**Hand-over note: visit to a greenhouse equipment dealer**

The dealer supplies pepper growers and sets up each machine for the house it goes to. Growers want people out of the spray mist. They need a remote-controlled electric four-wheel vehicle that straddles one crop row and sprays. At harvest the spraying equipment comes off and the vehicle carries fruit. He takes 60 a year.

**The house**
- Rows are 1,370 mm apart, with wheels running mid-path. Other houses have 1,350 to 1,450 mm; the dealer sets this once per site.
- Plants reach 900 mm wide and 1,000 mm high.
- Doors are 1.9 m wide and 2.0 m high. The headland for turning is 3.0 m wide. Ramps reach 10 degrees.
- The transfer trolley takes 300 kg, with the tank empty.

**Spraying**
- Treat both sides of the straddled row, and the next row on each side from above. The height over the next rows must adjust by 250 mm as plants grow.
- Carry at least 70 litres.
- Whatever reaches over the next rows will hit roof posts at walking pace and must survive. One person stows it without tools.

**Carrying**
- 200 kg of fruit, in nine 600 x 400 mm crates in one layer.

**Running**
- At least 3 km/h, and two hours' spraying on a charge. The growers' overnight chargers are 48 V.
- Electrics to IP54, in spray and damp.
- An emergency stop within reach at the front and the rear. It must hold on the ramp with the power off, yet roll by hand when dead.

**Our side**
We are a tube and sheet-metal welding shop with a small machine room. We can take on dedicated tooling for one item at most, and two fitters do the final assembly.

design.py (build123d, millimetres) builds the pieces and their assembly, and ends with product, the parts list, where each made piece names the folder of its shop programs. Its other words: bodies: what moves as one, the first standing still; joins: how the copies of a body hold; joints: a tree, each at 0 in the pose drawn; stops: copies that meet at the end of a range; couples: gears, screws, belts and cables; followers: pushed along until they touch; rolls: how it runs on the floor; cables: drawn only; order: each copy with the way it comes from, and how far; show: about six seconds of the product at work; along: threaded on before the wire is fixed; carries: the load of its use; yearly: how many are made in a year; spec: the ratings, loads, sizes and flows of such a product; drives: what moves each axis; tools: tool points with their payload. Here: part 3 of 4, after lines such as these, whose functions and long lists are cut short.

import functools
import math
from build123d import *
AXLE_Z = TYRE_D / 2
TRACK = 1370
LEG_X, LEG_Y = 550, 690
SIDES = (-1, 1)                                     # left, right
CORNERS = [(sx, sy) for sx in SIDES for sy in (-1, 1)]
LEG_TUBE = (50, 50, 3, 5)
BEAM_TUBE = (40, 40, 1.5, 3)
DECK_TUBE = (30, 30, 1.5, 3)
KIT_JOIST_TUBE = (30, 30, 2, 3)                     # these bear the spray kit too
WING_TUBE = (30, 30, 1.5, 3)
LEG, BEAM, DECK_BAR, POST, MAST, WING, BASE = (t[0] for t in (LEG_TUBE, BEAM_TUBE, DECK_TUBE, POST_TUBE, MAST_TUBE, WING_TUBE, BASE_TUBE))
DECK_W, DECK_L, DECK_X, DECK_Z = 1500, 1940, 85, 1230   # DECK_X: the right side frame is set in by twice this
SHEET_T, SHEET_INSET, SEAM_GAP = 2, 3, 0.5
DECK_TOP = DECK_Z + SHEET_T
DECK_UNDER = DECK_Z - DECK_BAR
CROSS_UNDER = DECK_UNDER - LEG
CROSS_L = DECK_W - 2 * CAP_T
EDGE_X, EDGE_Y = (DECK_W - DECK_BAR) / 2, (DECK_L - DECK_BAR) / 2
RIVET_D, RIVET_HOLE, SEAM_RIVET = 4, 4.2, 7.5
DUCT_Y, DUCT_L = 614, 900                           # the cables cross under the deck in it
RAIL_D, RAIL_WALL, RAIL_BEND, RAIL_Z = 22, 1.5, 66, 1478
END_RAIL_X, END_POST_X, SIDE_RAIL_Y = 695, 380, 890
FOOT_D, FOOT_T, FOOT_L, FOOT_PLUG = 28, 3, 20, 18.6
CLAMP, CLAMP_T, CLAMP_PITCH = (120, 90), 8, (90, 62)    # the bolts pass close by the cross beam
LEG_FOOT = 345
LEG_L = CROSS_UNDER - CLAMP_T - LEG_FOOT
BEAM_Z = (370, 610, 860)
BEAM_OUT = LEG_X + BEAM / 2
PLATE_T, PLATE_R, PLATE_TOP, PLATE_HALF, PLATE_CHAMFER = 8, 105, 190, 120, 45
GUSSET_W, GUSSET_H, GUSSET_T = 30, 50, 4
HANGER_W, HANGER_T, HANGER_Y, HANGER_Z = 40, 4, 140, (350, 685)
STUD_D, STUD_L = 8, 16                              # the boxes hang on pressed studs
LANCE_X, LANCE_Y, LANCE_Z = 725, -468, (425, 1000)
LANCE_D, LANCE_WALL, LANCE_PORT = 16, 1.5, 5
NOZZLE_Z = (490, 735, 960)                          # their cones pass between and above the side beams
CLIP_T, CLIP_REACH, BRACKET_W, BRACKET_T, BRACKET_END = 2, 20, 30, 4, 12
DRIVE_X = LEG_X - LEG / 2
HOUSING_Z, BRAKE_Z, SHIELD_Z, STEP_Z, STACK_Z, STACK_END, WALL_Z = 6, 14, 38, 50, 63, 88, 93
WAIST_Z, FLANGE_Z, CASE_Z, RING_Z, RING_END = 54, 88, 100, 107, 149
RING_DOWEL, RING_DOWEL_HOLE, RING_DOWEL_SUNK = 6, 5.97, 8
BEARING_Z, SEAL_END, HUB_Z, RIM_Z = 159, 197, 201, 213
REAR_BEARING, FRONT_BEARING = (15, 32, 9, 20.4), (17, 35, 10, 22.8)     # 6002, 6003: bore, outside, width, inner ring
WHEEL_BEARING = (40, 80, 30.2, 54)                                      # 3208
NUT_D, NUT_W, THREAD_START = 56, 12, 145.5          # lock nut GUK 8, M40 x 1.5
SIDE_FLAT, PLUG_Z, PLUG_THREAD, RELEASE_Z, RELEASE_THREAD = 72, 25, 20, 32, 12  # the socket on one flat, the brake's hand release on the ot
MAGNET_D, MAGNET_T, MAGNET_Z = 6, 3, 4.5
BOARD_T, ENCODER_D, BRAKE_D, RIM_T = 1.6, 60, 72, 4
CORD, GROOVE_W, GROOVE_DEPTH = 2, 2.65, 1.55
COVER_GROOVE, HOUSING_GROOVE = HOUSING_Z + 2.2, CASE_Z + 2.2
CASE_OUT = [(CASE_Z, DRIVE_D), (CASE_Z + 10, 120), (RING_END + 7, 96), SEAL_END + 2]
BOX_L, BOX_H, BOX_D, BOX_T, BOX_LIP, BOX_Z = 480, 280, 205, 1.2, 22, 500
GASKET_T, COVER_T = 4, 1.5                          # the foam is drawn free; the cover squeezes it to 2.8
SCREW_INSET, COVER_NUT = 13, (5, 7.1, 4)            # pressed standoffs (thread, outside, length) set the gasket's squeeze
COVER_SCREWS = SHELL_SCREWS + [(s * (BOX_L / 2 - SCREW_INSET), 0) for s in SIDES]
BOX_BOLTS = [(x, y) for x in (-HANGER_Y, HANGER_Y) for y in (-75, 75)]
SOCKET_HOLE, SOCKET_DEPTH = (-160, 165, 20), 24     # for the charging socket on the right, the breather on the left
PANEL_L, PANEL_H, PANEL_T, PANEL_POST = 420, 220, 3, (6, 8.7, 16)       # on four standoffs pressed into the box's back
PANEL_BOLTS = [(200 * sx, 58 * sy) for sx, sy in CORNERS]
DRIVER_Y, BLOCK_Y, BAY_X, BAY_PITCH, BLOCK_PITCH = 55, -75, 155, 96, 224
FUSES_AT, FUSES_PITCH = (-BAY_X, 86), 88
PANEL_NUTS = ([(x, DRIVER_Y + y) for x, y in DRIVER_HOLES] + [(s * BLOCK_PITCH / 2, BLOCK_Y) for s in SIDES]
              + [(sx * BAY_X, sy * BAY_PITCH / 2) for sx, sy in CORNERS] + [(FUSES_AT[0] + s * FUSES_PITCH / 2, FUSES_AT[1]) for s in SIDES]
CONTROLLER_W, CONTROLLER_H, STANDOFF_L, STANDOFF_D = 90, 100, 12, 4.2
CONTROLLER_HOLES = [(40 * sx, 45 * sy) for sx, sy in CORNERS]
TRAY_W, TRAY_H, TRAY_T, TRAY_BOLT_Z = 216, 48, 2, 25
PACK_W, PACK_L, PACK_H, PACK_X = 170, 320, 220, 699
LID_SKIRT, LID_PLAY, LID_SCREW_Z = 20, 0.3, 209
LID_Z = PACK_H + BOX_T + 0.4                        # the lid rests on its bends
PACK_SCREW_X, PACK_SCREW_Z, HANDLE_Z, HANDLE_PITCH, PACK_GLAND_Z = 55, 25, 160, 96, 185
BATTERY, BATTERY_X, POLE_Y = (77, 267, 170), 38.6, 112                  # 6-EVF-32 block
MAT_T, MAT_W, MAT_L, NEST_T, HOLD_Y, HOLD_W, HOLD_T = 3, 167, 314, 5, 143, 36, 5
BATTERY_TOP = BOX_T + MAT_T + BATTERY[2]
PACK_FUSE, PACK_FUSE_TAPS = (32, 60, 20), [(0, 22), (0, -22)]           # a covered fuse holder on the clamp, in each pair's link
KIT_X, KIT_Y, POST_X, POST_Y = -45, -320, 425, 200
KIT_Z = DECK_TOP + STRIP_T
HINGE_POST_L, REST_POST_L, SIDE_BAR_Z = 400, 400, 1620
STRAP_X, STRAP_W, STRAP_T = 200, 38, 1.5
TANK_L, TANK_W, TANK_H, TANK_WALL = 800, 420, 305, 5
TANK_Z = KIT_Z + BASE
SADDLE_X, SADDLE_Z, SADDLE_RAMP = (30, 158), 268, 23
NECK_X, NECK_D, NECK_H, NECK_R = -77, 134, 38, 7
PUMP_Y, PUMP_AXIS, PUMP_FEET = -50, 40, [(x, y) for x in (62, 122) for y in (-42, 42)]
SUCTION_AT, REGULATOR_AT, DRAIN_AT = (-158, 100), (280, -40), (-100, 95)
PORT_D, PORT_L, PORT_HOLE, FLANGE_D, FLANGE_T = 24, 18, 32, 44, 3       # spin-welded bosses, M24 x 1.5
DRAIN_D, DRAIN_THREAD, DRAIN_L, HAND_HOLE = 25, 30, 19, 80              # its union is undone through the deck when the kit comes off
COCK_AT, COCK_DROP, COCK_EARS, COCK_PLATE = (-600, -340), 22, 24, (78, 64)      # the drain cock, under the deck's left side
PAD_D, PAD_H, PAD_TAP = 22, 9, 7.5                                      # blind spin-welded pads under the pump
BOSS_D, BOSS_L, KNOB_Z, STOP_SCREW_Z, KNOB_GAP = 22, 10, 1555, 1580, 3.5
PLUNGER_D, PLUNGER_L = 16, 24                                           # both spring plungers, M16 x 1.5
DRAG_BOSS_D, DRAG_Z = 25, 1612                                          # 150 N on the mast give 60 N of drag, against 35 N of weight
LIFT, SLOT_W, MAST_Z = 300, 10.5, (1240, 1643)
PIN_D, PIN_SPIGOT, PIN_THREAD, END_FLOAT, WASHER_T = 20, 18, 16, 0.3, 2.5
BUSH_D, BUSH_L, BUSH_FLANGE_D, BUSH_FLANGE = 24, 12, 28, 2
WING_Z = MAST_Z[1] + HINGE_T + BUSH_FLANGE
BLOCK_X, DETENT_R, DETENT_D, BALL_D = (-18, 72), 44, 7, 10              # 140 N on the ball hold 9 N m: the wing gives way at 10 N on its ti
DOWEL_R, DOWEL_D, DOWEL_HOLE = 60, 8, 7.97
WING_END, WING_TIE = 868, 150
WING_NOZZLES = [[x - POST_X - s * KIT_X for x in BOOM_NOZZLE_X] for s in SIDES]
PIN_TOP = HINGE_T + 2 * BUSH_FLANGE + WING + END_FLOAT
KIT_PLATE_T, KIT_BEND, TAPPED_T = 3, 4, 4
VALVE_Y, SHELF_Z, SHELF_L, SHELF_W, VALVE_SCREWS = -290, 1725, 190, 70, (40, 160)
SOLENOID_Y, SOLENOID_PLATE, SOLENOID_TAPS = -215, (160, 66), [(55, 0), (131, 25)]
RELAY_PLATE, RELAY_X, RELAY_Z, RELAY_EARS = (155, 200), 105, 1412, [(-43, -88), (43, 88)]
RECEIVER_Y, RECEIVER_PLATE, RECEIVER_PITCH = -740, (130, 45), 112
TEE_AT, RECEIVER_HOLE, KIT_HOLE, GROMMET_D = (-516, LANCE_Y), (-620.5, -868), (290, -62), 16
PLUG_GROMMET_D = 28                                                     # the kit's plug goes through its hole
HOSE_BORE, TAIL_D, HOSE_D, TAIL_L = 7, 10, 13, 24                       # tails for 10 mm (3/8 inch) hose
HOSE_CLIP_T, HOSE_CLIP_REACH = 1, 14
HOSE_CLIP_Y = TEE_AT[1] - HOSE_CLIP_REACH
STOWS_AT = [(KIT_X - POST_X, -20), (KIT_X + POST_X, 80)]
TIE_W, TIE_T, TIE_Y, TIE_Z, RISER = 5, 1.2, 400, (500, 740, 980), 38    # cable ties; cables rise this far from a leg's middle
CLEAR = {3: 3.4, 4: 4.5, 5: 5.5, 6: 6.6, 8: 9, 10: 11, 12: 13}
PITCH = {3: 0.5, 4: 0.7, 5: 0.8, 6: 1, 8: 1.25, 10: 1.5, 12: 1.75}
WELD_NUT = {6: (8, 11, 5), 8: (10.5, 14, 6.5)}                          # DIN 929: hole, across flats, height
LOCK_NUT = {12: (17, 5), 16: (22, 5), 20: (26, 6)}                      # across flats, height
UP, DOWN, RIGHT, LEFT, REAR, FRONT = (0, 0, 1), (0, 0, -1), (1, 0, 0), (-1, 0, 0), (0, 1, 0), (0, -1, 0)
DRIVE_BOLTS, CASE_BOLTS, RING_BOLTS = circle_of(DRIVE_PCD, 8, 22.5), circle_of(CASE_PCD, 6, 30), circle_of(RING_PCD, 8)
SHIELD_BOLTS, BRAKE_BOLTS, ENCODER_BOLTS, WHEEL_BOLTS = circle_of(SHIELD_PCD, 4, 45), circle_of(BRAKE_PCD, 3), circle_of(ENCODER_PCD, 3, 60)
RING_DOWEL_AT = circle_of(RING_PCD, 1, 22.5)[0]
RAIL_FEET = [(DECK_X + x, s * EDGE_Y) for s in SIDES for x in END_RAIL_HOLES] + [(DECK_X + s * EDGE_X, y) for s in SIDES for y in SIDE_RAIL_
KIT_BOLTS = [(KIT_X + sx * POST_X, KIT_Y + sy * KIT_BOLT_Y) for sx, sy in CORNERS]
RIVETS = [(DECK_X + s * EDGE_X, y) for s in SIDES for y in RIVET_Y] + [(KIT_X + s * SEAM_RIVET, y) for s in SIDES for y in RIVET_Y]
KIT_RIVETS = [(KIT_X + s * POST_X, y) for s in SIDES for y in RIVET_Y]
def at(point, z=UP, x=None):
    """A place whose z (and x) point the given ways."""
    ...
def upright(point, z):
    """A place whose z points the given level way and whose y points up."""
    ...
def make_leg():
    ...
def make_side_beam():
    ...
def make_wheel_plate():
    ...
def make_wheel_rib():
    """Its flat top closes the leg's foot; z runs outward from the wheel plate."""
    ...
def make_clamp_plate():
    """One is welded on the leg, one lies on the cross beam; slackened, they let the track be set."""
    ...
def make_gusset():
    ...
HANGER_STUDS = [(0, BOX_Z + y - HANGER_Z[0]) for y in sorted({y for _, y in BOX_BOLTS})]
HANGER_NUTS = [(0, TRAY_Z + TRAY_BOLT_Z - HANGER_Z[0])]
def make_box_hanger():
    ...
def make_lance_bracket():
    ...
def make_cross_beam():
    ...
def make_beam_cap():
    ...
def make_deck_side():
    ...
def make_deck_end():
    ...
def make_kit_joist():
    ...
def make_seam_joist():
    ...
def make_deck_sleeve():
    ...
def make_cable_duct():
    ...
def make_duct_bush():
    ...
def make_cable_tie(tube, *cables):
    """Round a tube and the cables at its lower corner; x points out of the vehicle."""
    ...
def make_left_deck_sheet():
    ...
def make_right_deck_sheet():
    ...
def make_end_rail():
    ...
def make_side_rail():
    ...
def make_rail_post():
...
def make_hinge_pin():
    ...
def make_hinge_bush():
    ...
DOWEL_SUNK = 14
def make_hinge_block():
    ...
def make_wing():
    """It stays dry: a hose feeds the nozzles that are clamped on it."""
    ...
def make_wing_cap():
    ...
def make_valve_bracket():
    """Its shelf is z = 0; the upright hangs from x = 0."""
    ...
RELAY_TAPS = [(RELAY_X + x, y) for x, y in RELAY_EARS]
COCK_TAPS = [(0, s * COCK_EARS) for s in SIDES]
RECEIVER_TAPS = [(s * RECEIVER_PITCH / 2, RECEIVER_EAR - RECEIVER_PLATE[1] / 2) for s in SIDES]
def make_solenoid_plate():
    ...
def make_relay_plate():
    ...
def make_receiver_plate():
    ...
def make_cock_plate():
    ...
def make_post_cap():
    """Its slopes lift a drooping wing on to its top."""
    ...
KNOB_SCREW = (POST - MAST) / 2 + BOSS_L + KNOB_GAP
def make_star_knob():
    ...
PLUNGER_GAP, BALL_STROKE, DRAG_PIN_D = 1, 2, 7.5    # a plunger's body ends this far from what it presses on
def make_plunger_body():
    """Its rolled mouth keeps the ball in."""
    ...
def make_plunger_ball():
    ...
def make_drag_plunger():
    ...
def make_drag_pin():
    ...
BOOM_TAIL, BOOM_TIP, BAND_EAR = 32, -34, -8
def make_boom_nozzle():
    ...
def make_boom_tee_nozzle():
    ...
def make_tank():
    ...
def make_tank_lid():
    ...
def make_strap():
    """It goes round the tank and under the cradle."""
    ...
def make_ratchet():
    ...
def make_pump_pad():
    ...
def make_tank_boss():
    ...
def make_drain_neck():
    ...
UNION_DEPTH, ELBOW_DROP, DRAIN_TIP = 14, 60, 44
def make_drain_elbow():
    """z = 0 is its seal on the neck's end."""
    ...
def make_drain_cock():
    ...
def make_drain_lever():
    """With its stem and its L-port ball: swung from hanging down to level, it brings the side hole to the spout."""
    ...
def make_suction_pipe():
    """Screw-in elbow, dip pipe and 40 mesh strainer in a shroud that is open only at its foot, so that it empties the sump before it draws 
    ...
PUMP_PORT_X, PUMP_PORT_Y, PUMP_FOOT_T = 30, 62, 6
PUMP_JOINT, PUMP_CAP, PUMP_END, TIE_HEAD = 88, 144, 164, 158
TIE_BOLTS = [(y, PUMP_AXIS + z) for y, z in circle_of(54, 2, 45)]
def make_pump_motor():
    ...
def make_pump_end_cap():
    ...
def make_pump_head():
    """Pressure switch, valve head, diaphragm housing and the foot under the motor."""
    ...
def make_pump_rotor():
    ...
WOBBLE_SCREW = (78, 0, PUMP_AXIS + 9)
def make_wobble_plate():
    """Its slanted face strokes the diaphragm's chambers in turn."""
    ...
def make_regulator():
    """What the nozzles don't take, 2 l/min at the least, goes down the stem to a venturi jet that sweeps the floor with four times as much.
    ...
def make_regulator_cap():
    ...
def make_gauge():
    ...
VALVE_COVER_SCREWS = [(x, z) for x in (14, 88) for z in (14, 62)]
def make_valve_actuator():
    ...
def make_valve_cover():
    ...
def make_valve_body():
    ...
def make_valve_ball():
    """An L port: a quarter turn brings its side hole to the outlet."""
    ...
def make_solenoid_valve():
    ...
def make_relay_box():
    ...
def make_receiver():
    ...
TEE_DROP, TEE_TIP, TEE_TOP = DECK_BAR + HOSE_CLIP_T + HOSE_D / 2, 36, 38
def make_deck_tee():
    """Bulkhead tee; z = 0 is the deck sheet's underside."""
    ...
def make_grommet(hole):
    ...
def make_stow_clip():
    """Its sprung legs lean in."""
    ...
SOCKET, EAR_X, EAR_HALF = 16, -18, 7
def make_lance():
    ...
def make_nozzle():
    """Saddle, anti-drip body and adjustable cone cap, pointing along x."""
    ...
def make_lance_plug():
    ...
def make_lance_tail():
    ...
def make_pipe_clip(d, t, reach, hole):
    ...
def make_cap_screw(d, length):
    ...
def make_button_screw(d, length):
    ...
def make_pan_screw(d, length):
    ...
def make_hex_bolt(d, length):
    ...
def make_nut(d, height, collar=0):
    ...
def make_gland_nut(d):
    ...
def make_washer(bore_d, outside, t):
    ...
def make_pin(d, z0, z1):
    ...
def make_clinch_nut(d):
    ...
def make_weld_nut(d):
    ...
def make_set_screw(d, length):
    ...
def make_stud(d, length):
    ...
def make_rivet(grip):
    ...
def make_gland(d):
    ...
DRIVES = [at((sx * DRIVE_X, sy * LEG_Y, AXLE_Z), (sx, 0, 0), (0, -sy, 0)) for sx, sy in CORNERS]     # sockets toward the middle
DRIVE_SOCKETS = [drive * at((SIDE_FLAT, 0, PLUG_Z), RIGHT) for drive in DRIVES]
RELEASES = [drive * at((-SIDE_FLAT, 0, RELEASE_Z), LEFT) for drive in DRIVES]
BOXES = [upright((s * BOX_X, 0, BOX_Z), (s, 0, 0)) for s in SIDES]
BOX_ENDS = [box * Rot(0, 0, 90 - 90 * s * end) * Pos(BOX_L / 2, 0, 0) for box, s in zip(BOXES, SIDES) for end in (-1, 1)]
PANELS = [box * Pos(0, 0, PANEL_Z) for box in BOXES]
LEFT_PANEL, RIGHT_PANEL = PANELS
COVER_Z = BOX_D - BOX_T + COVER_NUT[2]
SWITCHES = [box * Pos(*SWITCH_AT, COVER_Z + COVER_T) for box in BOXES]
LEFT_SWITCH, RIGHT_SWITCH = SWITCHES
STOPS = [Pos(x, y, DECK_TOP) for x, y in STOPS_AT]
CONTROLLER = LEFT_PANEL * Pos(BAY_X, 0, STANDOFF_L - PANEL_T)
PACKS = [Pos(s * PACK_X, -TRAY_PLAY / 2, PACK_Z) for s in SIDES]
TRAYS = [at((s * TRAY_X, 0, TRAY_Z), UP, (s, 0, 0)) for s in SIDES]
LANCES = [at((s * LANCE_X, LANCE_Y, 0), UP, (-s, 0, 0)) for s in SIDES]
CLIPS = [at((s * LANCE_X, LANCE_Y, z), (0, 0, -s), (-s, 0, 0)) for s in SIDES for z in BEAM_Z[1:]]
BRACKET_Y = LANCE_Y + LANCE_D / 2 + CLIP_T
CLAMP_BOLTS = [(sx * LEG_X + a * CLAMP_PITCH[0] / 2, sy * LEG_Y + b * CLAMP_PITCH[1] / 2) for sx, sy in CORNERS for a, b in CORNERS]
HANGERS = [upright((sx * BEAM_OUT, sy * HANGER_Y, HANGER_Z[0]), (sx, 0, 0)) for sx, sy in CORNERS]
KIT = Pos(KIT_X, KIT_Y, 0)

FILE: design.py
HALVES = [KIT, KIT * Rot(0, 0, 180)]        # the right half of the kit is the left one turned round
PIVOTS = [half * Pos(-POST_X, -POST_Y, 0) for half in HALVES]
RESTS = [half * Pos(-POST_X, POST_Y, 0) for half in HALVES]
WINGS = [pivot * Pos(0, 0, WING_Z) for pivot in PIVOTS]
TEE_NOZZLES, END_NOZZLES = ([wing * Pos(xs[n], 0, 0) for wing, xs in zip(WINGS, WING_NOZZLES)] for n in (0, 1))
DETENT_PLACES = [wing * Pos(DETENT_R, 0, -BUSH_FLANGE) for wing in WINGS]
DRAG_PLACES = [pivot * at((-MAST / 2, 0, DRAG_Z), LEFT) for pivot in PIVOTS]
TANK = KIT * Pos(0, 0, TANK_Z)
PUMP = TANK * Pos(0, PUMP_Y, SADDLE_Z + PAD_H)
DRAIN, COCK = TANK * Pos(*DRAIN_AT, -DRAIN_L), Pos(*COCK_AT, DECK_UNDER - TAPPED_T - COCK_DROP)
REGULATOR, SUCTION = (TANK * Pos(*port, TANK_H + FLANGE_T) for port in (REGULATOR_AT, SUCTION_AT))
VALVE = Pos(KIT_X - POST_X - WING / 2 - KIT_PLATE_T, VALVE_Y, SHELF_Z)
SOLENOID = Pos(KIT_X - POST_X - WING / 2 + 5, SOLENOID_Y, SIDE_BAR_TOP + TAPPED_T)
RELAY = upright((KIT_X + POST_X + POST / 2 - 5, KIT_Y + POST_Y + POST / 2 + TAPPED_T, RELAY_Z), REAR)
RECEIVER = upright((DECK_X - EDGE_X + TAPPED_T / 2, RECEIVER_Y, RAIL_Z - RAIL_D / 2), RIGHT)
TEE = Pos(*TEE_AT, DECK_Z)
DUCT = upright((KIT_X, DUCT_Y, DECK_UNDER - DECK_BAR / 2), RIGHT)
HOSE_CLIP_X = (KIT_X, KIT_X + POST_X)
UNDER_PLATE = Pos(0, 0, -TAPPED_T)
SOCKETS = [box * at((SOCKET_HOLE[0], -BOX_H / 2, SOCKET_HOLE[1]), FRONT) for box in BOXES]
LEFT_SOCKET, RIGHT_SOCKET = SOCKETS


def spots(frames, points, z, way=UP):
    return [frame * at((x, y, z), way) for frame in frames for x, y in points]


def end_walls(frames, xs, y, z, way=1):
    """Places on both end walls; way 1 faces out, -1 in."""
    return [frame * at((x, s * y, z), (0, s * way, 0)) for frame in frames for s in SIDES for x in xs]


def gland_spots(d, inside):
    """In the floors of the control boxes."""
    return [box * at((x, inside * BOX_T - BOX_H / 2, z), REAR if inside else FRONT) for box in BOXES for x, z, size in GLAND_HOLES if size == d]


def leg_ties(end):
    return [at((s * LEG_X, end * LEG_Y, z), (0, 0, s * end), (s, 0, 0)) for s in SIDES for z in TIE_Z]


def copies(piece, places):
    return [piece.moved(place) for place in places]


if __name__ == "__main__":
    pack_screws, handle_screws = [s * PACK_SCREW_X for s in SIDES], [s * HANDLE_PITCH / 2 for s in SIDES]
    hold_rods, pack_inside = [(0, s * HOLD_Y) for s in SIDES], PACK_L / 2 - BOX_T
    assembly = Compound(children=[
        *copies(make_leg(), [Pos(sx * LEG_X, sy * LEG_Y, LEG_FOOT) for sx, sy in CORNERS]),  # Leg
        *copies(make_side_beam(), [upright((s * LEG_X, 0, z), REAR) for s in SIDES for z in BEAM_Z]),  # Side beam
        *copies(make_wheel_plate(), [upright((sx * DRIVE_X, sy * LEG_Y, AXLE_Z), (-sx, 0, 0)) for sx, sy in CORNERS]),  # Wheel plate
        *copies(make_wheel_rib(), [upright((sx * DRIVE_X, sy * LEG_Y, LEG_FOOT), (sx, 0, 0)) for sx, sy in CORNERS]),  # Wheel rib
        *copies(make_clamp_plate(), [Pos(sx * LEG_X, sy * LEG_Y, z) for z in (CROSS_UNDER - CLAMP_T, DECK_UNDER) for sx, sy in CORNERS]),  # Clamp plate
        *copies(make_gusset(), [upright((sx * LEG_X + s * LEG / 2, sy * LEG_Y + s * GUSSET_T / 2, LEG_FOOT + LEG_L), (0, -s, 0)) for sx, sy in CORNERS for s in SIDES]),  # Gusset
        *copies(make_box_hanger(), HANGERS),  # Box hanger
        *copies(make_weld_nut(8), spots(HANGERS, HANGER_NUTS, 0, DOWN)),  # Hanger nut
        *copies(make_stud(STUD_D, STUD_L), spots(HANGERS, HANGER_STUDS, 0)),  # Box stud
        *copies(make_lance_bracket(), [at((s * BEAM_OUT, BRACKET_Y, z), REAR, (s, 0, 0)) for s in SIDES for z in BEAM_Z[1:]]),  # Lance bracket
        *copies(make_weld_nut(6), [clip * at((CLIP_REACH, LANCE_D / 2 + CLIP_T + BRACKET_T, 0), REAR) for clip in CLIPS]),  # Bracket nut
        *copies(make_hex_bolt(10, 80), [Pos(x, y, DECK_UNDER + CLAMP_T) for x, y in CLAMP_BOLTS]),  # Clamp bolt
        *copies(make_nut(10, 8.4, 3), [at((x, y, CROSS_UNDER - CLAMP_T), DOWN) for x, y in CLAMP_BOLTS]),  # Clamp nut
        *copies(make_cross_beam(), [upright((DECK_X, s * LEG_Y, CROSS_UNDER + LEG / 2), RIGHT) for s in SIDES]),  # Cross beam
        *copies(make_beam_cap(), [upright((DECK_X + sx * CROSS_L / 2, sy * LEG_Y, CROSS_UNDER + LEG / 2), (sx, 0, 0)) for sx, sy in CORNERS]),  # Beam cap
        *copies(make_deck_side(), [upright((DECK_X + s * EDGE_X, 0, DECK_Z - DECK_BAR / 2), (0, -s, 0)) for s in SIDES]),  # Deck side
        *copies(make_deck_end(), [upright((DECK_X, s * EDGE_Y, DECK_Z - DECK_BAR / 2), (s, 0, 0)) for s in SIDES]),  # Deck end
        *copies(make_kit_joist(), [upright((KIT_X + s * POST_X, 0, DECK_Z - DECK_BAR / 2), REAR) for s in SIDES]),  # Kit joist
        upright((KIT_X, 0, DECK_Z - DECK_BAR / 2), REAR) * make_seam_joist(),  # Seam joist-1
        *copies(make_deck_sleeve(), [Pos(x, y, DECK_UNDER) for x, y in RAIL_FEET + KIT_BOLTS]),  # Deck sleeve
        DUCT * make_cable_duct(),  # Cable duct-1
        *copies(make_duct_bush(), [DUCT * at((0, 0, s * DUCT_L / 2), (0, 0, s)) for s in SIDES]),  # Duct bush
        *copies(make_cable_tie(LEG_TUBE, (24.5, -RISER)), leg_ties(-1)),  # Front leg tie
        *copies(make_cable_tie(LEG_TUBE, (27, -RISER - 1.5), (39.5, -RISER)), leg_ties(1)),  # Rear leg tie
        *copies(make_cable_tie(BEAM_TUBE, (3, -30.2), (9, -30.2), (17, -17)), [at((sx * LEG_X, sy * TIE_Y, BEAM_Z[0]), (0, -sx, 0), (sx, 0, 0)) for sx, sy in CORNERS]),  # Beam tie
        *copies(make_pipe_clip(HOSE_D, HOSE_CLIP_T, HOSE_CLIP_REACH, RIVET_HOLE), [at((x, TEE_AT[1], DECK_Z - TEE_DROP), LEFT, FRONT) for x in HOSE_CLIP_X]),  # Hose clip
        *copies(make_stow_clip(), [at((x, y, DECK_UNDER), DOWN) for x, y in STOWS_AT]),  # Stow clip
        at((KIT_X, HOSE_CLIP_Y, DECK_UNDER - HOSE_CLIP_T), DOWN) * make_rivet(HOSE_CLIP_T + DECK_TUBE[2]),  # Clip rivet-1
        *copies(make_rivet(HOSE_CLIP_T + KIT_JOIST_TUBE[2]), [at((x, y, DECK_UNDER - HOSE_CLIP_T), DOWN) for x, y in [(KIT_X + POST_X, HOSE_CLIP_Y), *STOWS_AT]]),  # Joist clip rivet
        Pos(0, 0, DECK_Z) * make_left_deck_sheet(),  # Left deck sheet-1
        Pos(0, 0, DECK_Z) * make_right_deck_sheet(),  # Right deck sheet-1
        *copies(make_rivet(SHEET_T + DECK_TUBE[2]), [Pos(x, y, DECK_TOP) for x, y in RIVETS]),  # Deck rivet
        *copies(make_rivet(SHEET_T + KIT_JOIST_TUBE[2]), [Pos(x, y, DECK_TOP) for x, y in KIT_RIVETS]),  # Joist rivet
        *copies(make_end_rail(), [Pos(DECK_X, s * EDGE_Y, DECK_TOP + FOOT_T) for s in SIDES]),  # End rail
        *copies(make_side_rail(), [at((DECK_X + s * EDGE_X, 0, DECK_TOP + FOOT_T), UP, REAR) for s in SIDES]),  # Side rail
        *copies(make_rail_post(), [Pos(DECK_X + sx * END_POST_X, sy * EDGE_Y, DECK_TOP + FOOT_T) for sy, sx in CORNERS]),  # Rail post
        *copies(make_rail_post(), [at((DECK_X + s * EDGE_X, 0, DECK_TOP + FOOT_T), UP, REAR) for s in SIDES]),  # Rail post
        *copies(make_rail_foot(), [Pos(x, y, DECK_TOP) for x, y in RAIL_FEET]),  # Rail foot
        *copies(make_button_screw(8, 50), [at((x, y, DECK_UNDER), DOWN) for x, y in RAIL_FEET]),  # Rail screw

        *copies(make_drive_cover(), DRIVES),  # Drive cover
        *copies(make_drive_housing(), DRIVES),  # Drive housing
        *copies(make_end_shield(), DRIVES),  # End shield
        *copies(make_gear_case(), DRIVES),  # Gear case
        *copies(make_rotor_shaft(), DRIVES),  # Rotor shaft
        *copies(make_hub(), DRIVES),  # Hub
        *copies(make_encoder_board(), DRIVES),  # Encoder board
        *copies(make_stator(), DRIVES),  # Stator
        *copies(make_rotor(), DRIVES),  # Rotor
        *copies(make_brake(), DRIVES),  # Brake
        *copies(make_brake_disc(), DRIVES),  # Brake disc
        *copies(make_reducer_ring(), DRIVES),  # Reducer ring
        *copies(make_reducer_sun(), DRIVES),  # Reducer sun
        *copies(make_reducer_carrier(), DRIVES),  # Reducer carrier
        *copies(make_pin(RING_DOWEL, 0, 2 * RING_DOWEL_SUNK), spots(DRIVES, [RING_DOWEL_AT], RING_Z - RING_DOWEL_SUNK)),  # Reducer dowel
        *copies(make_lock_nut(), DRIVES),  # Hub nut
        *copies(make_circlip(), DRIVES),  # Circlip
        *copies(make_lip_seal(), DRIVES),  # Lip seal
        *copies(make_magnet_holder(), DRIVES),  # Magnet holder
        *copies(make_pin(MAGNET_D, 0, MAGNET_T), [d * Pos(0, 0, MAGNET_Z) for d in DRIVES]),  # Encoder magnet
        *copies(make_wave_spring(), [d * Pos(0, 0, WALL_Z + FRONT_BEARING[2]) for d in DRIVES]),  # Wave spring
        *copies(make_inner_ring(*REAR_BEARING), [d * Pos(0, 0, STEP_Z - REAR_BEARING[2]) for d in DRIVES]),  # Shield bearing inner
        *copies(make_outer_ring(*REAR_BEARING), [d * Pos(0, 0, STEP_Z - REAR_BEARING[2]) for d in DRIVES]),  # Shield bearing outer
        *copies(make_inner_ring(*FRONT_BEARING), [d * Pos(0, 0, WALL_Z) for d in DRIVES]),  # Wall bearing inner
        *copies(make_outer_ring(*FRONT_BEARING), [d * Pos(0, 0, WALL_Z) for d in DRIVES]),  # Wall bearing outer
        *copies(make_inner_ring(*WHEEL_BEARING, rows=2), [d * Pos(0, 0, BEARING_Z) for d in DRIVES]),  # Wheel bearing inner
        *copies(make_outer_ring(*WHEEL_BEARING, rows=2), [d * Pos(0, 0, BEARING_Z) for d in DRIVES]),  # Wheel bearing outer
        *copies(make_o_ring(114.5), [d * Pos(0, 0, COVER_GROOVE + GROOVE_W / 2) for d in DRIVES]),  # Cover O-ring
        *copies(make_o_ring(106.5), [d * Pos(0, 0, HOUSING_GROOVE + GROOVE_W / 2) for d in DRIVES]),  # Case O-ring
        *copies(make_hex_bolt(8, 30), spots(DRIVES, DRIVE_BOLTS, -PLATE_T, DOWN)),  # Drive bolt
        *copies(make_cap_screw(6, 20), spots(DRIVES, CASE_BOLTS, CASE_OUT[1][0])),  # Case screw
        *copies(make_cap_screw(5, 35), spots(DRIVES, RING_BOLTS, RING_HEAD_Z)),  # Reducer screw
        *copies(make_cap_screw(4, 20), spots(DRIVES, SHIELD_BOLTS, SHIELD_Z, DOWN)),  # Shield screw
        *copies(make_cap_screw(4, 35), spots(DRIVES, BRAKE_BOLTS, BRAKE_Z, DOWN)),  # Brake screw
        *copies(make_pan_screw(3, 6), spots(DRIVES, ENCODER_BOLTS, BOARD_T)),  # Encoder screw
        *copies(make_drive_socket(), DRIVE_SOCKETS),  # Drive socket
        *copies(make_drive_plug(), DRIVE_SOCKETS),  # Drive plug
        *copies(make_release_bush(), RELEASES),  # Release bush
        *copies(make_release_lever(), RELEASES),  # Release lever
        *copies(make_hex_bolt(12, 16), spots(DRIVES, WHEEL_BOLTS, RIM_Z + RIM_T)),  # Wheel bolt
        *copies(make_rim(), [d * Pos(0, 0, TRACK / 2 - DRIVE_X) for d in DRIVES]),  # Rim
        *copies(make_tyre(), [at((sx * TRACK / 2, sy * LEG_Y, AXLE_Z), RIGHT, DOWN) for sx, sy in CORNERS]),  # Tyre

        *copies(make_box_shell(), BOXES),  # Box shell
        *copies(make_box_end(), BOX_ENDS),  # Box end
        *copies(make_box_gasket(), [box * Pos(0, 0, BOX_D) for box in BOXES]),  # Box gasket
        *copies(make_box_cover(), [box * Pos(0, 0, COVER_Z) for box in BOXES]),  # Box cover
        *copies(make_washer(*COVER_NUT), spots(BOXES, COVER_SCREWS, BOX_D - BOX_T)),  # Cover nut
        *copies(make_button_screw(5, 8), spots(BOXES, COVER_SCREWS, COVER_Z + COVER_T)),  # Cover screw
        *copies(make_nut(8, 6.8, 2.4), spots(BOXES, BOX_BOLTS, BOX_T)),  # Box nut
        *copies(make_washer(*PANEL_POST), spots(BOXES, PANEL_BOLTS, 0)),  # Panel post
        *copies(make_panel(), [panel * Pos(0, 0, -PANEL_T) for panel in PANELS]),  # Panel
        *copies(make_clinch_nut(4), spots(PANELS, PANEL_NUTS, -PANEL_T, DOWN)),  # Panel nut
        *copies(make_button_screw(6, 12), spots(PANELS, PANEL_BOLTS, 0)),  # Panel bolt
        *copies(make_driver(), [panel * Pos(0, DRIVER_Y, 0) for panel in PANELS]),  # Motor driver

        *copies(make_terminal_block(), [panel * Pos(0, BLOCK_Y, 0) for panel in PANELS]),  # Terminal block
        RIGHT_PANEL * Pos(BAY_X, 0, 0) * make_contactor(),  # Contactor-1
        LEFT_PANEL * Pos(-BAY_X, 0, 0) * make_fuse(),  # Main fuse-1
        RIGHT_PANEL * Pos(-BAY_X, 0, 0) * make_converter(),  # Converter-1
        RIGHT_PANEL * Pos(*FUSES_AT, 0) * make_fuse_block(),  # Fuse block-1
        *copies(make_pan_screw(4, 10), spots([LEFT_PANEL], PANEL_NUTS[:-4], EAR_T) + spots([RIGHT_PANEL], PANEL_NUTS, EAR_T)),  # Panel screw
        *copies(make_washer(3, STANDOFF_D, STANDOFF_L), spots([LEFT_PANEL], STANDOFFS, -PANEL_T)),  # Standoff
        CONTROLLER * make_controller_board(),  # Controller board-1
        *copies(make_pan_screw(3, 6), spots([CONTROLLER], CONTROLLER_HOLES, BOARD_T)),  # Controller screw
        *copies(make_gland(12), gland_spots(12, False)),  # Small gland
        *copies(make_gland(16), gland_spots(16, False)),  # Gland
        *copies(make_gland(20), gland_spots(20, False)),  # Large gland
        *copies(make_gland_nut(12), gland_spots(12, True)),  # Small gland nut
        *copies(make_gland_nut(16), gland_spots(16, True)),  # Gland nut
        *copies(make_gland_nut(20), gland_spots(20, True)),  # Large gland nut
        LEFT_SOCKET * make_breather(),  # Breather-1
        RIGHT_SOCKET * make_charging_socket(),  # Charging socket-1
        *copies(make_gland_nut(20), spots(SOCKETS, [(0, 0)], -BOX_T, DOWN)),  # Socket nut
        *copies(make_stop_button(), STOPS),  # Stop button
        *copies(make_stop_collar(), STOPS),  # Stop collar
        *copies(make_stop_contacts(), STOPS),  # Stop contacts
        LEFT_SWITCH * make_switch_knob(),  # Key switch knob-1
        LEFT_SWITCH * make_rotary_switch(),  # Key switch-1
        RIGHT_SWITCH * make_switch_knob(),  # Isolator knob-1
        RIGHT_SWITCH * make_rotary_switch(),  # Isolator-1
        *copies(make_switch_bezel(), SWITCHES),  # Switch bezel

        *copies(make_battery_tray(), TRAYS),  # Battery tray
        *copies(make_button_screw(8, 16), [tray * at((TRAY_T - TRAY_W / 2, s * HANGER_Y, TRAY_BOLT_Z), RIGHT) for tray in TRAYS for s in SIDES]),  # Tray screw
        *copies(make_battery_tub(), PACKS),  # Battery tub
        *copies(make_battery_side(), [pack * upright((s * TUB_W / 2, 0, 0), (s, 0, 0)) for pack in PACKS for s in SIDES]),  # Battery side
        *copies(make_battery_lid(), [pack * at((0, 0, LID_Z), DOWN) for pack in PACKS]),  # Battery lid
        *copies(make_battery_mat(), [pack * Pos(0, 0, BOX_T) for pack in PACKS]),  # Battery mat
        *copies(make_battery_nest(), [pack * Pos(0, 0, BOX_T + MAT_T) for pack in PACKS]),  # Battery nest
        *copies(make_battery(), spots(PACKS, [(s * BATTERY_X, 0) for s in SIDES], BOX_T + MAT_T)),  # Battery
        *copies(make_battery_clamp(), [pack * Pos(0, 0, BATTERY_TOP) for pack in PACKS]),  # Battery clamp
        *copies(make_weld_nut(6), spots(PACKS, hold_rods, BOX_T)),  # Floor nut
        *copies(make_pin(6, -190, 0), spots(PACKS, hold_rods, 190.5)),  # Battery rod
        *copies(make_nut(6, 5.2, 1.8), spots(PACKS, hold_rods, BATTERY_TOP + HOLD_T)),  # Battery nut
        *copies(make_battery_fuse(), spots(PACKS, [(0, 0)], BATTERY_TOP + HOLD_T)),  # Battery fuse
        *copies(make_pan_screw(4, 8), spots(PACKS, PACK_FUSE_TAPS, BATTERY_TOP + HOLD_T + EAR_T)),  # Holder screw
        *copies(make_clinch_nut(6), [pack * at((x, -pack_inside, PACK_SCREW_Z), REAR) for pack in PACKS for x in pack_screws]),  # Tub nut
        *copies(make_button_screw(6, 10), [pack * at((x, -PACK_L / 2 - TRAY_T, PACK_SCREW_Z), FRONT) for pack in PACKS for x in pack_screws]),  # Tub screw
        *copies(make_clinch_nut(5), end_walls(PACKS, [0], pack_inside, LID_SCREW_Z, -1)),  # Lid nut
        *copies(make_button_screw(5, 8), end_walls(PACKS, [0], LID_L / 2, LID_SCREW_Z)),  # Lid screw
        *copies(make_handle(), end_walls(PACKS, [0], PACK_L / 2, HANDLE_Z)),  # Handle
        *copies(make_button_screw(5, 10), end_walls(PACKS, handle_screws, pack_inside, HANDLE_Z, -1)),  # Handle screw
        *copies(make_gland(16), [pack * at((s * BATTERY_X, PACK_L / 2, PACK_GLAND_Z), REAR) for pack in PACKS for s in SIDES]),  # Battery gland
        *copies(make_gland_nut(16), [pack * at((s * BATTERY_X, pack_inside, PACK_GLAND_Z), FRONT) for pack in PACKS for s in SIDES]),  # Battery gland nut
        RECEIVER * UNDER_PLATE * make_receiver_plate(),  # Receiver plate-1
        RECEIVER * Pos(0, -RECEIVER_PLATE[1] / 2, 0) * make_receiver(),  # Receiver-1
        *copies(make_pan_screw(4, 8), spots([RECEIVER], RECEIVER_TAPS, EAR_T)),  # Receiver screw
        Pos(*RECEIVER_HOLE, DECK_Z) * make_grommet(GROMMET_D),  # Grommet-1
        Pos(*KIT_HOLE, DECK_Z) * make_grommet(PLUG_GROMMET_D),  # Split grommet-1

        *copies(make_lance(), [lance * Pos(0, 0, LANCE_Z[0]) for lance in LANCES]),  # Lance
        *copies(make_nozzle(), [lance * Pos(0, 0, z) for lance in LANCES for z in NOZZLE_Z]),  # Nozzle
        *copies(make_cap_screw(5, 14), [lance * at((EAR_X, EAR_HALF, z), REAR) for lance in LANCES for z in NOZZLE_Z]),  # Nozzle screw
        *copies(make_lance_plug(), [lance * Pos(0, 0, LANCE_Z[0]) for lance in LANCES]),  # Lance plug
        *copies(make_lance_tail(), [lance * Pos(0, 0, LANCE_Z[1]) for lance in LANCES]),  # Lance tail
        *copies(make_pipe_clip(LANCE_D, CLIP_T, CLIP_REACH, CLEAR[6]), CLIPS),  # Pipe clip
        *copies(make_hex_bolt(6, 12), [clip * at((CLIP_REACH, LANCE_D / 2, 0), FRONT) for clip in CLIPS]),  # Clip screw
        TEE * make_deck_tee(),  # Deck tee-1
        TEE * Pos(0, 0, SHEET_T) * make_gland_nut(16),  # Tee nut-1
        COCK * Pos(0, 0, COCK_DROP) * make_cock_plate(),  # Cock plate-1
        COCK * make_drain_cock(),  # Drain cock-1
        COCK * make_drain_lever(),  # Drain lever-1
        *copies(make_pan_screw(4, 8), spots([COCK], COCK_TAPS, COCK_DROP - EAR_T, DOWN)),  # Cock screw

        *copies(make_foot_strip(), [half * Pos(-POST_X, 0, DECK_TOP) for half in HALVES]),  # Foot strip
        *copies(make_base_bar(), [half * upright((0, -POST_Y, KIT_Z + BASE / 2), RIGHT) for half in HALVES]),  # Base bar
        *copies(make_cradle_bar(), [half * upright((-STRAP_X, 0, KIT_Z + BASE / 2), REAR) for half in HALVES]),  # Cradle bar
        *copies(make_side_bar(), [half * upright((-POST_X, 0, SIDE_BAR_Z), REAR) for half in HALVES]),  # Side bar
        *copies(make_hinge_post(), [pivot * Pos(0, 0, KIT_Z) for pivot in PIVOTS]),  # Hinge post
        *copies(make_rest_post(), [rest * Pos(0, 0, KIT_Z) for rest in RESTS]),  # Rest post
        *copies(make_post_cap(), [rest * Pos(0, 0, KIT_Z + REST_POST_L) for rest in RESTS]),  # Post cap
        *copies(make_weld_boss(), [pivot * at(point, way) for pivot in PIVOTS for point, way in (((-POST / 2, 0, KNOB_Z), LEFT), ((0, POST / 2, STOP_SCREW_Z), REAR))]),  # Weld boss
        *copies(make_drag_boss(), [pivot * at((-POST / 2, 0, DRAG_Z), LEFT) for pivot in PIVOTS]),  # Drag boss
        *copies(make_drag_plunger(), DRAG_PLACES),  # Drag plunger
        *copies(make_drag_pin(), DRAG_PLACES),  # Drag pin
        *copies(make_hex_bolt(8, 50), [Pos(x, y, KIT_Z) for x, y in KIT_BOLTS]),  # Kit bolt
        *copies(make_nut(8, 6.8, 2.4), [at((x, y, DECK_UNDER), DOWN) for x, y in KIT_BOLTS]),  # Kit nut
        *copies(make_star_knob(), [pivot * at((-POST / 2 - BOSS_L - KNOB_GAP, 0, KNOB_Z), LEFT) for pivot in PIVOTS]),  # Star knob
        *copies(make_cap_screw(10, 16), [pivot * at((0, POST / 2 + BOSS_L, STOP_SCREW_Z), REAR) for pivot in PIVOTS]),  # Mast stop screw
        *copies(make_mast(), [pivot * Pos(0, 0, MAST_Z[0]) for pivot in PIVOTS]),  # Mast
        *copies(make_hinge_plate(), [pivot * Pos(0, 0, MAST_Z[1]) for pivot in PIVOTS]),  # Hinge plate
        *copies(make_hinge_pin(), [pivot * Pos(0, 0, MAST_Z[1]) for pivot in PIVOTS]),  # Hinge pin
        *copies(make_washer(10.5, 30, WASHER_T), [pivot * Pos(0, 0, MAST_Z[1] + PIN_TOP) for pivot in PIVOTS]),  # Hinge washer
        *copies(make_nut(10, 8.4, 3), [pivot * Pos(0, 0, MAST_Z[1] + PIN_TOP + WASHER_T) for pivot in PIVOTS]),  # Hinge nut
        *copies(make_hinge_block(), WINGS),  # Hinge block
        *copies(make_hinge_bush(), [wing * place for wing in WINGS for place in (at((0, 0, 0), DOWN), Pos(0, 0, WING))]),  # Hinge bush
        *copies(make_pin(DOWEL_D, 0, 20), [wing * Pos(DOWEL_R, 0, DOWEL_SUNK - 20) for wing in WINGS]),  # Stop dowel
        *copies(make_plunger_body(), DETENT_PLACES),  # Plunger body
        *copies(make_plunger_ball(), DETENT_PLACES),  # Plunger ball
        *copies(make_wing(), [wing * upright((BLOCK_X[1] + WING_L / 2, 0, WING / 2), RIGHT) for wing in WINGS]),  # Wing
        *copies(make_wing_cap(), [wing * upright((WING_END, 0, WING / 2), RIGHT) for wing in WINGS]),  # Wing cap
        *copies(make_boom_tee_nozzle(), TEE_NOZZLES),  # Boom tee nozzle
        *copies(make_boom_nozzle(), END_NOZZLES),  # Boom nozzle
        *copies(make_cap_screw(5, 14), [place * at((0, -EAR_HALF, BAND_EAR), FRONT) for pair in zip(TEE_NOZZLES, END_NOZZLES) for place in pair]),  # Band screw
        *copies(make_cable_tie(WING_TUBE, (-3, -25.2), (3, -25.2), (12, -12)), [wing * at((WING_TIE, 0, WING / 2), RIGHT, FRONT) for wing in WINGS]),  # Wing tie

        TANK * make_tank(),  # Tank-1
        TANK * Pos(NECK_X, 0, TANK_H + NECK_H) * make_tank_lid(),  # Tank lid-1
        *copies(make_tank_boss(), [SUCTION, REGULATOR]),  # Tank boss
        TANK * at((*DRAIN_AT, 0), DOWN) * make_drain_neck(),  # Drain neck-1
        DRAIN * make_drain_elbow(),  # Drain elbow-1
        SUCTION * make_suction_pipe(),  # Suction pipe-1
        *copies(make_strap(), [KIT * Pos(s * STRAP_X, 0, KIT_Z) for s in SIDES]),  # Strap
        *copies(make_ratchet(), [TANK * upright((s * STRAP_X, TANK_W / 2 + STRAP_T, TANK_H / 2), REAR) for s in SIDES]),  # Ratchet
        *copies(make_pump_pad(), spots([PUMP], PUMP_FEET, 0)),  # Pump pad
        *copies(make_pan_screw(5, 12), spots([PUMP], PUMP_FEET, PUMP_FOOT_T)),  # Pump screw
        PUMP * make_pump_head(),  # Pump head-1
        PUMP * make_pump_motor(),  # Pump motor-1
        PUMP * make_pump_end_cap(),  # Pump end cap-1
        PUMP * make_pump_rotor(),  # Pump rotor-1
        PUMP * make_wobble_plate(),  # Wobble plate-1
        PUMP * Pos(*WOBBLE_SCREW) * make_set_screw(4, 5),  # Wobble screw-1
        *copies(make_cap_screw(4, 80), [PUMP * at((TIE_HEAD, y, z), RIGHT) for y, z in TIE_BOLTS]),  # Tie bolt
        REGULATOR * make_regulator(),  # Regulator-1
        REGULATOR * make_regulator_cap(),  # Regulator cap-1
        REGULATOR * make_gauge(),  # Gauge-1
        VALVE * make_valve_bracket(),  # Valve bracket-1
        VALVE * make_valve_actuator(),  # Valve actuator-1
        VALVE * make_valve_cover(),  # Valve cover-1
        *copies(make_pan_screw(3, 10), [VALVE * at((x, -44, z), FRONT) for x, z in VALVE_COVER_SCREWS]),  # Valve cover screw
        VALVE * make_valve_body(),  # Valve body-1
        VALVE * make_valve_ball(),  # Valve ball-1
        *copies(make_cap_screw(5, 12), spots([VALVE], [(x, 0) for x in VALVE_SCREWS], -KIT_PLATE_T, DOWN)),  # Valve screw
        SOLENOID * UNDER_PLATE * make_solenoid_plate(),  # Solenoid plate-1
        SOLENOID * make_solenoid_valve(),  # Solenoid valve-1
        RELAY * UNDER_PLATE * make_relay_plate(),  # Relay plate-1
        RELAY * Pos(RELAY_X, 0, 0) * make_relay_box(),  # Relay box-1
        *copies(make_pan_screw(4, 8), spots([SOLENOID], SOLENOID_TAPS, EAR_T) + spots([RELAY], RELAY_TAPS, EAR_T)),  # Kit screw
    ])


# ================================================================ the product
BLUE, CREAM, GRAPHITE, STAINLESS, BLACK, ALUMINIUM = "#0b3492 paint", "#dddbd0 paint", "#26282b paint", "stainless steel", "black plastic", "aluminium"
S235, S355, DC01, INOX, AL6061, AL5052 = "mild steel S235", "structural steel S355", "steel DC01", "stainless steel 304", "aluminium 6061-T6", "aluminium 5052-H32"


def thread(d, pitch, start, way, length, male=False):
    return {"male": male, "d": d, "pitch": pitch, "from": list(start), "to": list(Vector(start) + Vector(way) * length)}


def made(material, finish, *names, **more):
    return {name: {"folder": name.lower().replace(" ", "_"), "material": material, "finish": finish, **more} for name in names}


def standard(what, *names, **more):
    return {name: {"bought": what, **more} for name in names}


def unit(what, *parts, **more):
    """parts: name, material, finish, grams, and its threads."""
    return {name: {"bought": what, "material": material, "finish": finish, "grams": grams, **({"threads": threads} if threads else {}), **more}
            for name, material, finish, grams, *threads in parts}


def rotary_switch(what, name):
    return unit(what, (name, "PA6", BLACK, 80, thread(22, 1, (0, 0, 0), UP, BEZEL_H, True)), (f"{name} knob", "PA6", BLACK, 5))


def gland_nuts(d, *names):
    return unit(f"gland lock nut M{d} x 1.5", *[(name, "PA6", BLACK, d // 8, thread(d, 1.5, (0, 0, 0), UP, LOCK_NUT[d][1])) for name in names])


def weld_nuts(d, *names):
    return unit(f"hexagon weld nut DIN 929 M{d}", *[(name, S235, "steel", d - 3, thread(d, PITCH[d], (0, 0, -0.7), UP, WELD_NUT[d][2] + 0.7)) for name in names])


PORT_THREAD = thread(PORT_D, 1.5, (0, 0, 0), DOWN, PORT_L, True)
FLOOR_THREAD = thread(20, 1.5, (0, 0, 0), DOWN, 8, True)
PLUNGER_THREAD = thread(PLUNGER_D, 1.5, (0, 0, PLUNGER_GAP), UP, PLUNGER_L, True)
BAND_THREAD = thread(5, 0.8, (0, 0.75, BAND_EAR), REAR, EAR_HALF - 0.75)
COUPLING = (COUPLING_D, 1, (0, 0, COUPLING_Z[0]), UP, COUPLING_Z[1] - COUPLING_Z[0])
PIECES = {
    **made(S235, BLUE, "Side beam", "Gusset", "Box hanger", "Lance bracket", "Beam cap", "Deck end", "Deck sleeve", "Cable duct", "Cock plate"),
    **made(S355, BLUE, "Leg", "Cross beam", "Deck side", "Kit joist", "Seam joist", "Wheel plate", "Wheel rib", "Clamp plate"),
    **made(AL5052, ALUMINIUM, "Left deck sheet", "Right deck sheet", "Panel"),
    **made(S235, CREAM, "End rail", "Side rail", "Rail post", "Rail foot", "Receiver plate"),
    **made(AL6061, GRAPHITE, "Drive cover", "Drive housing", "Gear case"),
    **made(AL6061, ALUMINIUM, "End shield", "Magnet holder"),
    **made("steel C45", "steel", "Rotor shaft"),
    **made("steel C45", "zinc steel", "Hub"),
    **made("FR4", "green plastic", "Encoder board", "Controller board"),
    **made(DC01, CREAM, "Box shell", "Box end", "Box cover", "Battery tub", "Battery side", "Battery lid"),
    **made(DC01, BLUE, "Battery tray"),
    **made(S235, "zinc steel", "Battery clamp"),
    **made("foam", "black rubber", "Box gasket"),
    **made("rubber EPDM", "black rubber", "Battery mat", "Battery nest"),
    **made(INOX, STAINLESS, "Lance", "Foot strip", "Base bar", "Cradle bar", "Side bar", "Hinge post", "Rest post", "Weld boss", "Drag boss", "Mast", "Hinge plate",
           "Hinge pin", "Hinge block", "Wing", "Wing cap", "Valve bracket", "Solenoid plate", "Relay plate"),
    **made("acetal (POM)", BLACK, "Hinge bush"),
    **made("HDPE", "#e6e3d8 plastic", "Tank"),

    # Screws and rods in tapped holes go in with medium thread locker; liquid fittings with thread sealant.
    # The clamp bolts are tightened crosswise to 25 N m and no more, as their plates bridge the cross beam.
    **standard("ISO4017 M10x80", "Clamp bolt"), **standard("ISO7040 M10", "Clamp nut"), **standard("ISO4017 M8x30", "Drive bolt"),
    **standard("ISO4762 M6x20", "Case screw"), **standard("ISO4762 M5x35", "Reducer screw"), **standard("ISO4762 M4x35", "Brake screw"),
    **standard("ISO4762 M4x20", "Shield screw"), **standard("ISO4017 M12x16", "Wheel bolt"), **standard("ISO7045 M4x8", "Holder screw"),
    **standard("ISO7380 M6x12", "Panel bolt"), **standard("ISO7045 M4x10", "Panel screw"), **standard("ISO7045 M3x6", "Encoder screw", "Controller screw"),
    **standard("ROD M6x190", "Battery rod"), **standard("ISO7040 M6", "Battery nut"), **standard("ISO4026 M4x5", "Wobble screw"),
    **weld_nuts(6, "Floor nut", "Bracket nut"), **weld_nuts(8, "Hanger nut"), **standard("ISO7040 M8", "Box nut"), **standard("ISO2338 6x16", "Reducer dowel"),
    # Stainless where the spray reaches
    **standard("ISO7380 M8x50 stainless", "Rail screw"), **standard("ISO7380 M8x16 stainless", "Tray screw"), **standard("ISO7380 M6x10 stainless", "Tub screw"),
    **standard("ISO7380 M5x10 stainless", "Handle screw"), **standard("ISO7380 M5x8 stainless", "Cover screw", "Lid screw"),
    **standard("ISO4017 M8x50 stainless", "Kit bolt"), **standard("ISO7040 M8 stainless", "Kit nut"), **standard("ISO4017 M6x12 stainless", "Clip screw"),
    **standard("ISO4762 M10x16 stainless", "Mast stop screw"), **standard("ISO7040 M10 stainless", "Hinge nut"), **unit("large washer ISO 7093-1 M10", ("Hinge washer", INOX, STAINLESS, 12)),
    **standard("ISO2338 8x20 stainless", "Stop dowel", finish=STAINLESS), **standard("ISO4762 M5x14 stainless", "Nozzle screw", "Band screw"), **standard("ISO4762 M5x12 stainless", "Valve screw"),
    **standard("ISO7045 M3x10 stainless", "Valve cover screw"), **standard("ISO4762 M4x80 stainless", "Tie bolt"), **standard("ISO7045 M5x12 stainless", "Pump screw"),
    **standard("ISO7045 M4x8 stainless", "Receiver screw", "Kit screw", "Cock screw"),
    **standard("CLINCH M4", "Panel nut"), **standard("CLINCH M5", "Lid nut"), **standard("CLINCH M6", "Tub nut"), **standard("STANDOFF M3x12", "Standoff"),
    **standard("STANDOFF M5x4", "Cover nut"), **standard("STANDOFF M6x16", "Panel post"), **standard("STUD M8x16", "Box stud"),
    **standard("RIVET 4x3.5", "Deck rivet"), **standard("RIVET 4x2.5", "Clip rivet"),
    **standard("RIVET 4x4", "Joist rivet"), **standard("RIVET 4x3", "Joist clip rivet"),
    **standard("MAGNET 6x3", "Encoder magnet"),     # magnetised across its diameter
    **standard("ORING 114.5x2", "Cover O-ring"), **standard("ORING 106.5x2", "Case O-ring"),
    **standard("BEARING 6002", "Shield bearing inner", "Shield bearing outer"), **standard("BEARING 6003", "Wall bearing inner", "Wall bearing outer"),
    **standard("GLAND M12", "Small gland", finish=BLACK), **standard("GLAND M16", "Gland", "Battery gland", finish=BLACK),
    **gland_nuts(12, "Small gland nut"), **gland_nuts(16, "Gland nut", "Battery gland nut", "Tee nut"), **gland_nuts(20, "Large gland nut", "Socket nut"),
    **unit("cable tie 5 x 300", ("Front leg tie", "PA6", BLACK, 2), flexible=True), **unit("cable tie 5 x 360", ("Rear leg tie", "PA6", BLACK, 2), flexible=True),
    **unit("cable tie 5 x 200", ("Beam tie", "PA6", BLACK, 1), flexible=True), **unit("cable tie 5 x 160", ("Wing tie", "PA6", BLACK, 1), flexible=True),
    **unit("open tube bush 30 x 30", ("Duct bush", "HDPE", BLACK, 2)), **unit("pipe clip 13", ("Hose clip", INOX, STAINLESS, 8)),
    **unit("spring clip 20 to 25", ("Stow clip", INOX, STAINLESS, 7)),
    **unit("cable gland M20 x 1.5, IP68", ("Large gland", "PA6", BLACK, 12, FLOOR_THREAD)),
    **unit("breather plug M20 x 1.5, IP67", ("Breather", "PA6", BLACK, 6, FLOOR_THREAD)),
    **unit("charging socket M20 x 1.5, two poles, 10 A, IP67, with cap", ("Charging socket", "PA6", BLACK, 20, FLOOR_THREAD)),

    **unit("frameless brushless motor 100 x 25, 48 V 780 W, 3000 rpm, 2.5 N m", ("Stator", "steel", "copper", 1050), ("Rotor", "steel", "blackened steel", 400)),
    **unit("spring-applied brake 3 N m, 48 V 12 W, with a switch on its hand release", ("Brake", "steel", "zinc steel", 480), ("Brake disc", "steel", "blackened steel", 60)),
    **unit("brake hand release M12 x 1.5, sealed, quarter turn with detents", ("Release bush", INOX, STAINLESS, 15, thread(RELEASE_THREAD, 1.5, (0, 0, 0), DOWN, PORT_GRIP, True)),
           ("Release lever", INOX, STAINLESS, 45)),
    **unit("hybrid socket M23, keyed, 3 x 40 A and 10 signals, M20 x 1.5, IP67",
           ("Drive socket", "zinc", "zinc steel", 35, thread(PLUG_THREAD, 1.5, (0, 0, 0), DOWN, PORT_GRIP, True), thread(*COUPLING, True))),
    **unit("hybrid plug M23, keyed, 3 x 40 A and 10 signals, IP67", ("Drive plug", "PA6", BLACK, 60, thread(*COUPLING))),     # its coupling ring turns on it
    **unit("two-stage planetary reducer 110, 80:1, 200 N m rated, 400 peak, splined output bore 35 x 26 x 1.25",
           ("Reducer ring", "steel", "steel", 1200), ("Reducer sun", "steel", "blackened steel", 20), ("Reducer carrier", "steel", "blackened steel", 900)),
    **unit("double-row angular contact ball bearing 3208-2RS, 40 x 80 x 30.2", ("Wheel bearing inner", "steel", "steel", 230), ("Wheel bearing outer", "steel", "steel", 400)),
    **unit("bearing lock nut GUK 8, M40 x 1.5, with nylon ring", ("Hub nut", "steel", "zinc steel", 100, thread(40, 1.5, (0, 0, BEARING_Z), DOWN, NUT_W))),
    **unit("circlip DIN 472 80 x 2.5", ("Circlip", "spring steel", "blackened steel", 22), flexible=True),
    **unit("wave spring washer 29.5 x 34.5 x 0.4 for a 6003", ("Wave spring", "spring steel", "blackened steel", 1), flexible=True),
    **unit("radial shaft seal 50 x 72 x 7, NBR", ("Lip seal", "rubber NBR", "black rubber", 25)),
    **unit("wheel 4.50-10, traction tyre with tube on a 3.50 x 10 rim", ("Tyre", "rubber NR", "#3a3733 rubber", 4400), ("Rim", "steel", "#d0203a paint", 2600)),

    **unit("two-channel brushless motor driver 48 V, 2 x 40 A peak, supply limit 25 A, CAN, brake outputs, hard-wired enable", ("Motor driver", "aluminium", GRAPHITE, 800)),
    **unit("terminal block 100 A, four power ways and twelve signal ways", ("Terminal block", "PA6", "grey plastic", 280)),
    **unit("contactor 48 V 100 A, 12 V coil, with precharge resistor", ("Contactor", "PBT-GF30", BLACK, 380)),
    **unit("slow fuse 50 A 80 V in its holder", ("Main fuse", "PBT-GF30", BLACK, 110)),
    **unit("strip fuse 60 A 80 V in its covered holder", ("Battery fuse", "PBT-GF30", BLACK, 40)),
    **unit("fuse block 80 V, seven blade fuses: 2 x 30, 2 x 10, 7.5, 3 and 1 A", ("Fuse block", "PBT-GF30", BLACK, 110)),
    **unit("DC converter 48 V to 12 V 20 A", ("Converter", "aluminium", ALUMINIUM, 320)),
    **unit("emergency stop mushroom head 40, latching", ("Stop collar", "PA6", BLACK, 10, thread(22, 1, (0, 0, -2), DOWN, 11, True)), ("Stop button", "PA6", "red plastic", 20)),
    **unit("emergency stop contact block, 2 NC, 10 A, in an IP67 case with gland", ("Stop contacts", "PA6", "dark grey plastic", 70, thread(22, 1, (0, 0, -2), DOWN, 13))),
    **rotary_switch("key switch 12 V 10 A, with detents", "Key switch"), **rotary_switch("battery isolator switch 60 V 100 A, with detents", "Isolator"),
    **unit("face plate 64 with bezel nut M22 x 1", ("Switch bezel", "PA6", BLACK, 18, thread(22, 1, (0, 0, 0), UP, BEZEL_H))),
    **unit("sealed lead battery 12 V 32 Ah, 6-EVF-32", ("Battery", "ABS", "dark green plastic", 9600)),
    **unit("bow handle 96", ("Handle", "PA6-GF30", BLACK, 30, *[thread(5, 0.8, (s * HANDLE_PITCH / 2, 0, 0), UP, 11) for s in SIDES])),
    **unit("radio receiver 2.4 GHz, 5 V, IP67", ("Receiver", "ASA", BLACK, 140)),
    **unit("relay box 12 V with 30 A pump relay, solenoid relay, two-pole reversing relay and sealed plug", ("Relay box", "ASA", BLACK, 380)),
    **unit("grommet 16 x 8", ("Grommet", "rubber EPDM", "black rubber", 2)),
    **unit("split grommet 28 x 8", ("Split grommet", "rubber EPDM", "black rubber", 5)),

    **unit("brass cone nozzle with anti-drip valve and saddle for 16 pipe, 0.4 l/min", ("Nozzle", "brass", "brass", 260, thread(5, 0.8, (EAR_X, -0.75, 0), FRONT, EAR_HALF - 0.75))),
    **unit("compression end plug for 16 pipe", ("Lance plug", "brass", "brass", 40)),
    **unit("compression hose tail 16 to 10", ("Lance tail", "brass", "brass", 45)),
    **unit("pipe clip 16, rubber lined", ("Pipe clip", INOX, "blackened steel", 15)),
    **unit("bulkhead hose tee M16 x 1.5, tails 10", ("Deck tee", "PP", BLACK, 25, thread(16, 1.5, (0, 0, 0), UP, TEE_TOP - 24, True))),
    **unit("end nozzle body for 30 square tube, anti-drip valve 0.7 bar, bayonet cap, off-centre fan tip 0.4 l/min", ("Boom nozzle", "PA6", "grey plastic", 50, BAND_THREAD)),
    **unit("tee nozzle body for 30 square tube, anti-drip valve 0.7 bar, bayonet cap, off-centre fan tip 0.4 l/min", ("Boom tee nozzle", "PA6", "grey plastic", 55, BAND_THREAD)),
    **unit("pyramid tube plug 40 x 40", ("Post cap", "HDPE", "grey plastic", 13)),
    **unit("star knob 80 with stainless screw M10 x 16", ("Star knob", "PA6", BLACK, 90, thread(10, 1.5, (0, 0, 0), DOWN, KNOB_SCREW, True))),
    **unit("spring ball plunger M16 x 1.5, ball 10, 140 N", ("Plunger body", INOX, STAINLESS, 26, PLUNGER_THREAD), ("Plunger ball", "stainless steel 420", STAINLESS, 4)),
    **unit("spring plunger M16 x 1.5 with acetal pin, 150 N", ("Drag plunger", INOX, STAINLESS, 26, PLUNGER_THREAD), ("Drag pin", "acetal (POM)", "white plastic", 1)),
    **unit("vented tank lid 140 with gasket", ("Tank lid", "PP", "#a01830 plastic", 150)),
    **unit("spin-weld boss M24 x 1.5", ("Tank boss", "HDPE", "white plastic", 9, thread(PORT_D, 1.5, (0, 0, 0), DOWN, PORT_L))),
    **unit("spin-weld drain neck M30 x 2", ("Drain neck", "HDPE", "white plastic", 11, thread(DRAIN_THREAD, 2, (0, 0, FLANGE_T), UP, DRAIN_L - FLANGE_T, True))),
    **unit("union elbow M30 x 2 with FKM seal, tail 16", ("Drain elbow", "PP", BLACK, 35, thread(DRAIN_THREAD, 2, (0, 0, 0), UP, UNION_DEPTH))),
    **unit("angle ball cock with lever, tails 16, FKM seats", ("Drain cock", "PP", BLACK, 70), ("Drain lever", "PP", BLACK, 20)),
    **unit("suction pipe with elbow M24 x 1.5 and 40 mesh foot strainer, open below", ("Suction pipe", "PP", BLACK, 60, PORT_THREAD)),
    **unit("endless ratchet strap 38", ("Strap", "fabric", "#f0704a fabric", 90), ("Ratchet", "steel", "zinc steel", 330)),
    **unit("spin-weld pad with blind brass insert M5", ("Pump pad", "HDPE", "white plastic", 4, thread(5, 0.8, (0, 0, 0), DOWN, PAD_TAP))),
    **unit("diaphragm pump head 8 l/min, 6 at 3 bar, with pressure switch 4.1 bar", ("Pump head", "PP", BLACK, 450, *[thread(4, 0.7, (PUMP_JOINT, y, z), LEFT, 12) for y, z in TIE_BOLTS]),
           ("Wobble plate", "zinc", "zinc steel", 90, thread(4, 0.7, WOBBLE_SCREW, DOWN, 5))),
    **unit("DC motor 12 V 60 W, 2400 rpm", ("Pump motor", "steel", "#c8ccc8 paint", 620), ("Pump end cap", "aluminium", BLACK, 110), ("Pump rotor", "steel", "copper", 350)),
    **unit("pressure regulator 0 to 6 bar with return pipe and venturi jet", ("Regulator", "PP", "#d8d8d0 plastic", 125, PORT_THREAD, thread(30, 1.5, (0, 0, 20), UP, 12, True)),
           ("Regulator cap", "PP", "#1c2450 plastic", 90, thread(30, 1.5, (0, 0, 20), UP, 12), thread(10, 1, (0, -25, 41), REAR, 8))),
    **unit("pressure gauge 32, 0 to 6 bar, M10 x 1", ("Gauge", "PC", "white plastic", 20, thread(10, 1, (0, -25, 41), REAR, 7, True))),
    **unit("ball valve with actuator, gear motor 12 V 6 W, 10 bar",
           ("Valve actuator", "PA6-GF30", "#1458a0 plastic", 380, thread(5, 0.8, (VALVE_SCREWS[0], 0, 0), UP, 12), *[thread(3, 0.5, (x, -40, z), REAR, 8) for x, z in VALVE_COVER_SCREWS]),
           ("Valve cover", "PA6-GF30", "#b4b2ac plastic", 30), ("Valve body", "PP", BLACK, 260, thread(5, 0.8, (VALVE_SCREWS[1], 0, 0), UP, 12)), ("Valve ball", INOX, STAINLESS, 120)),
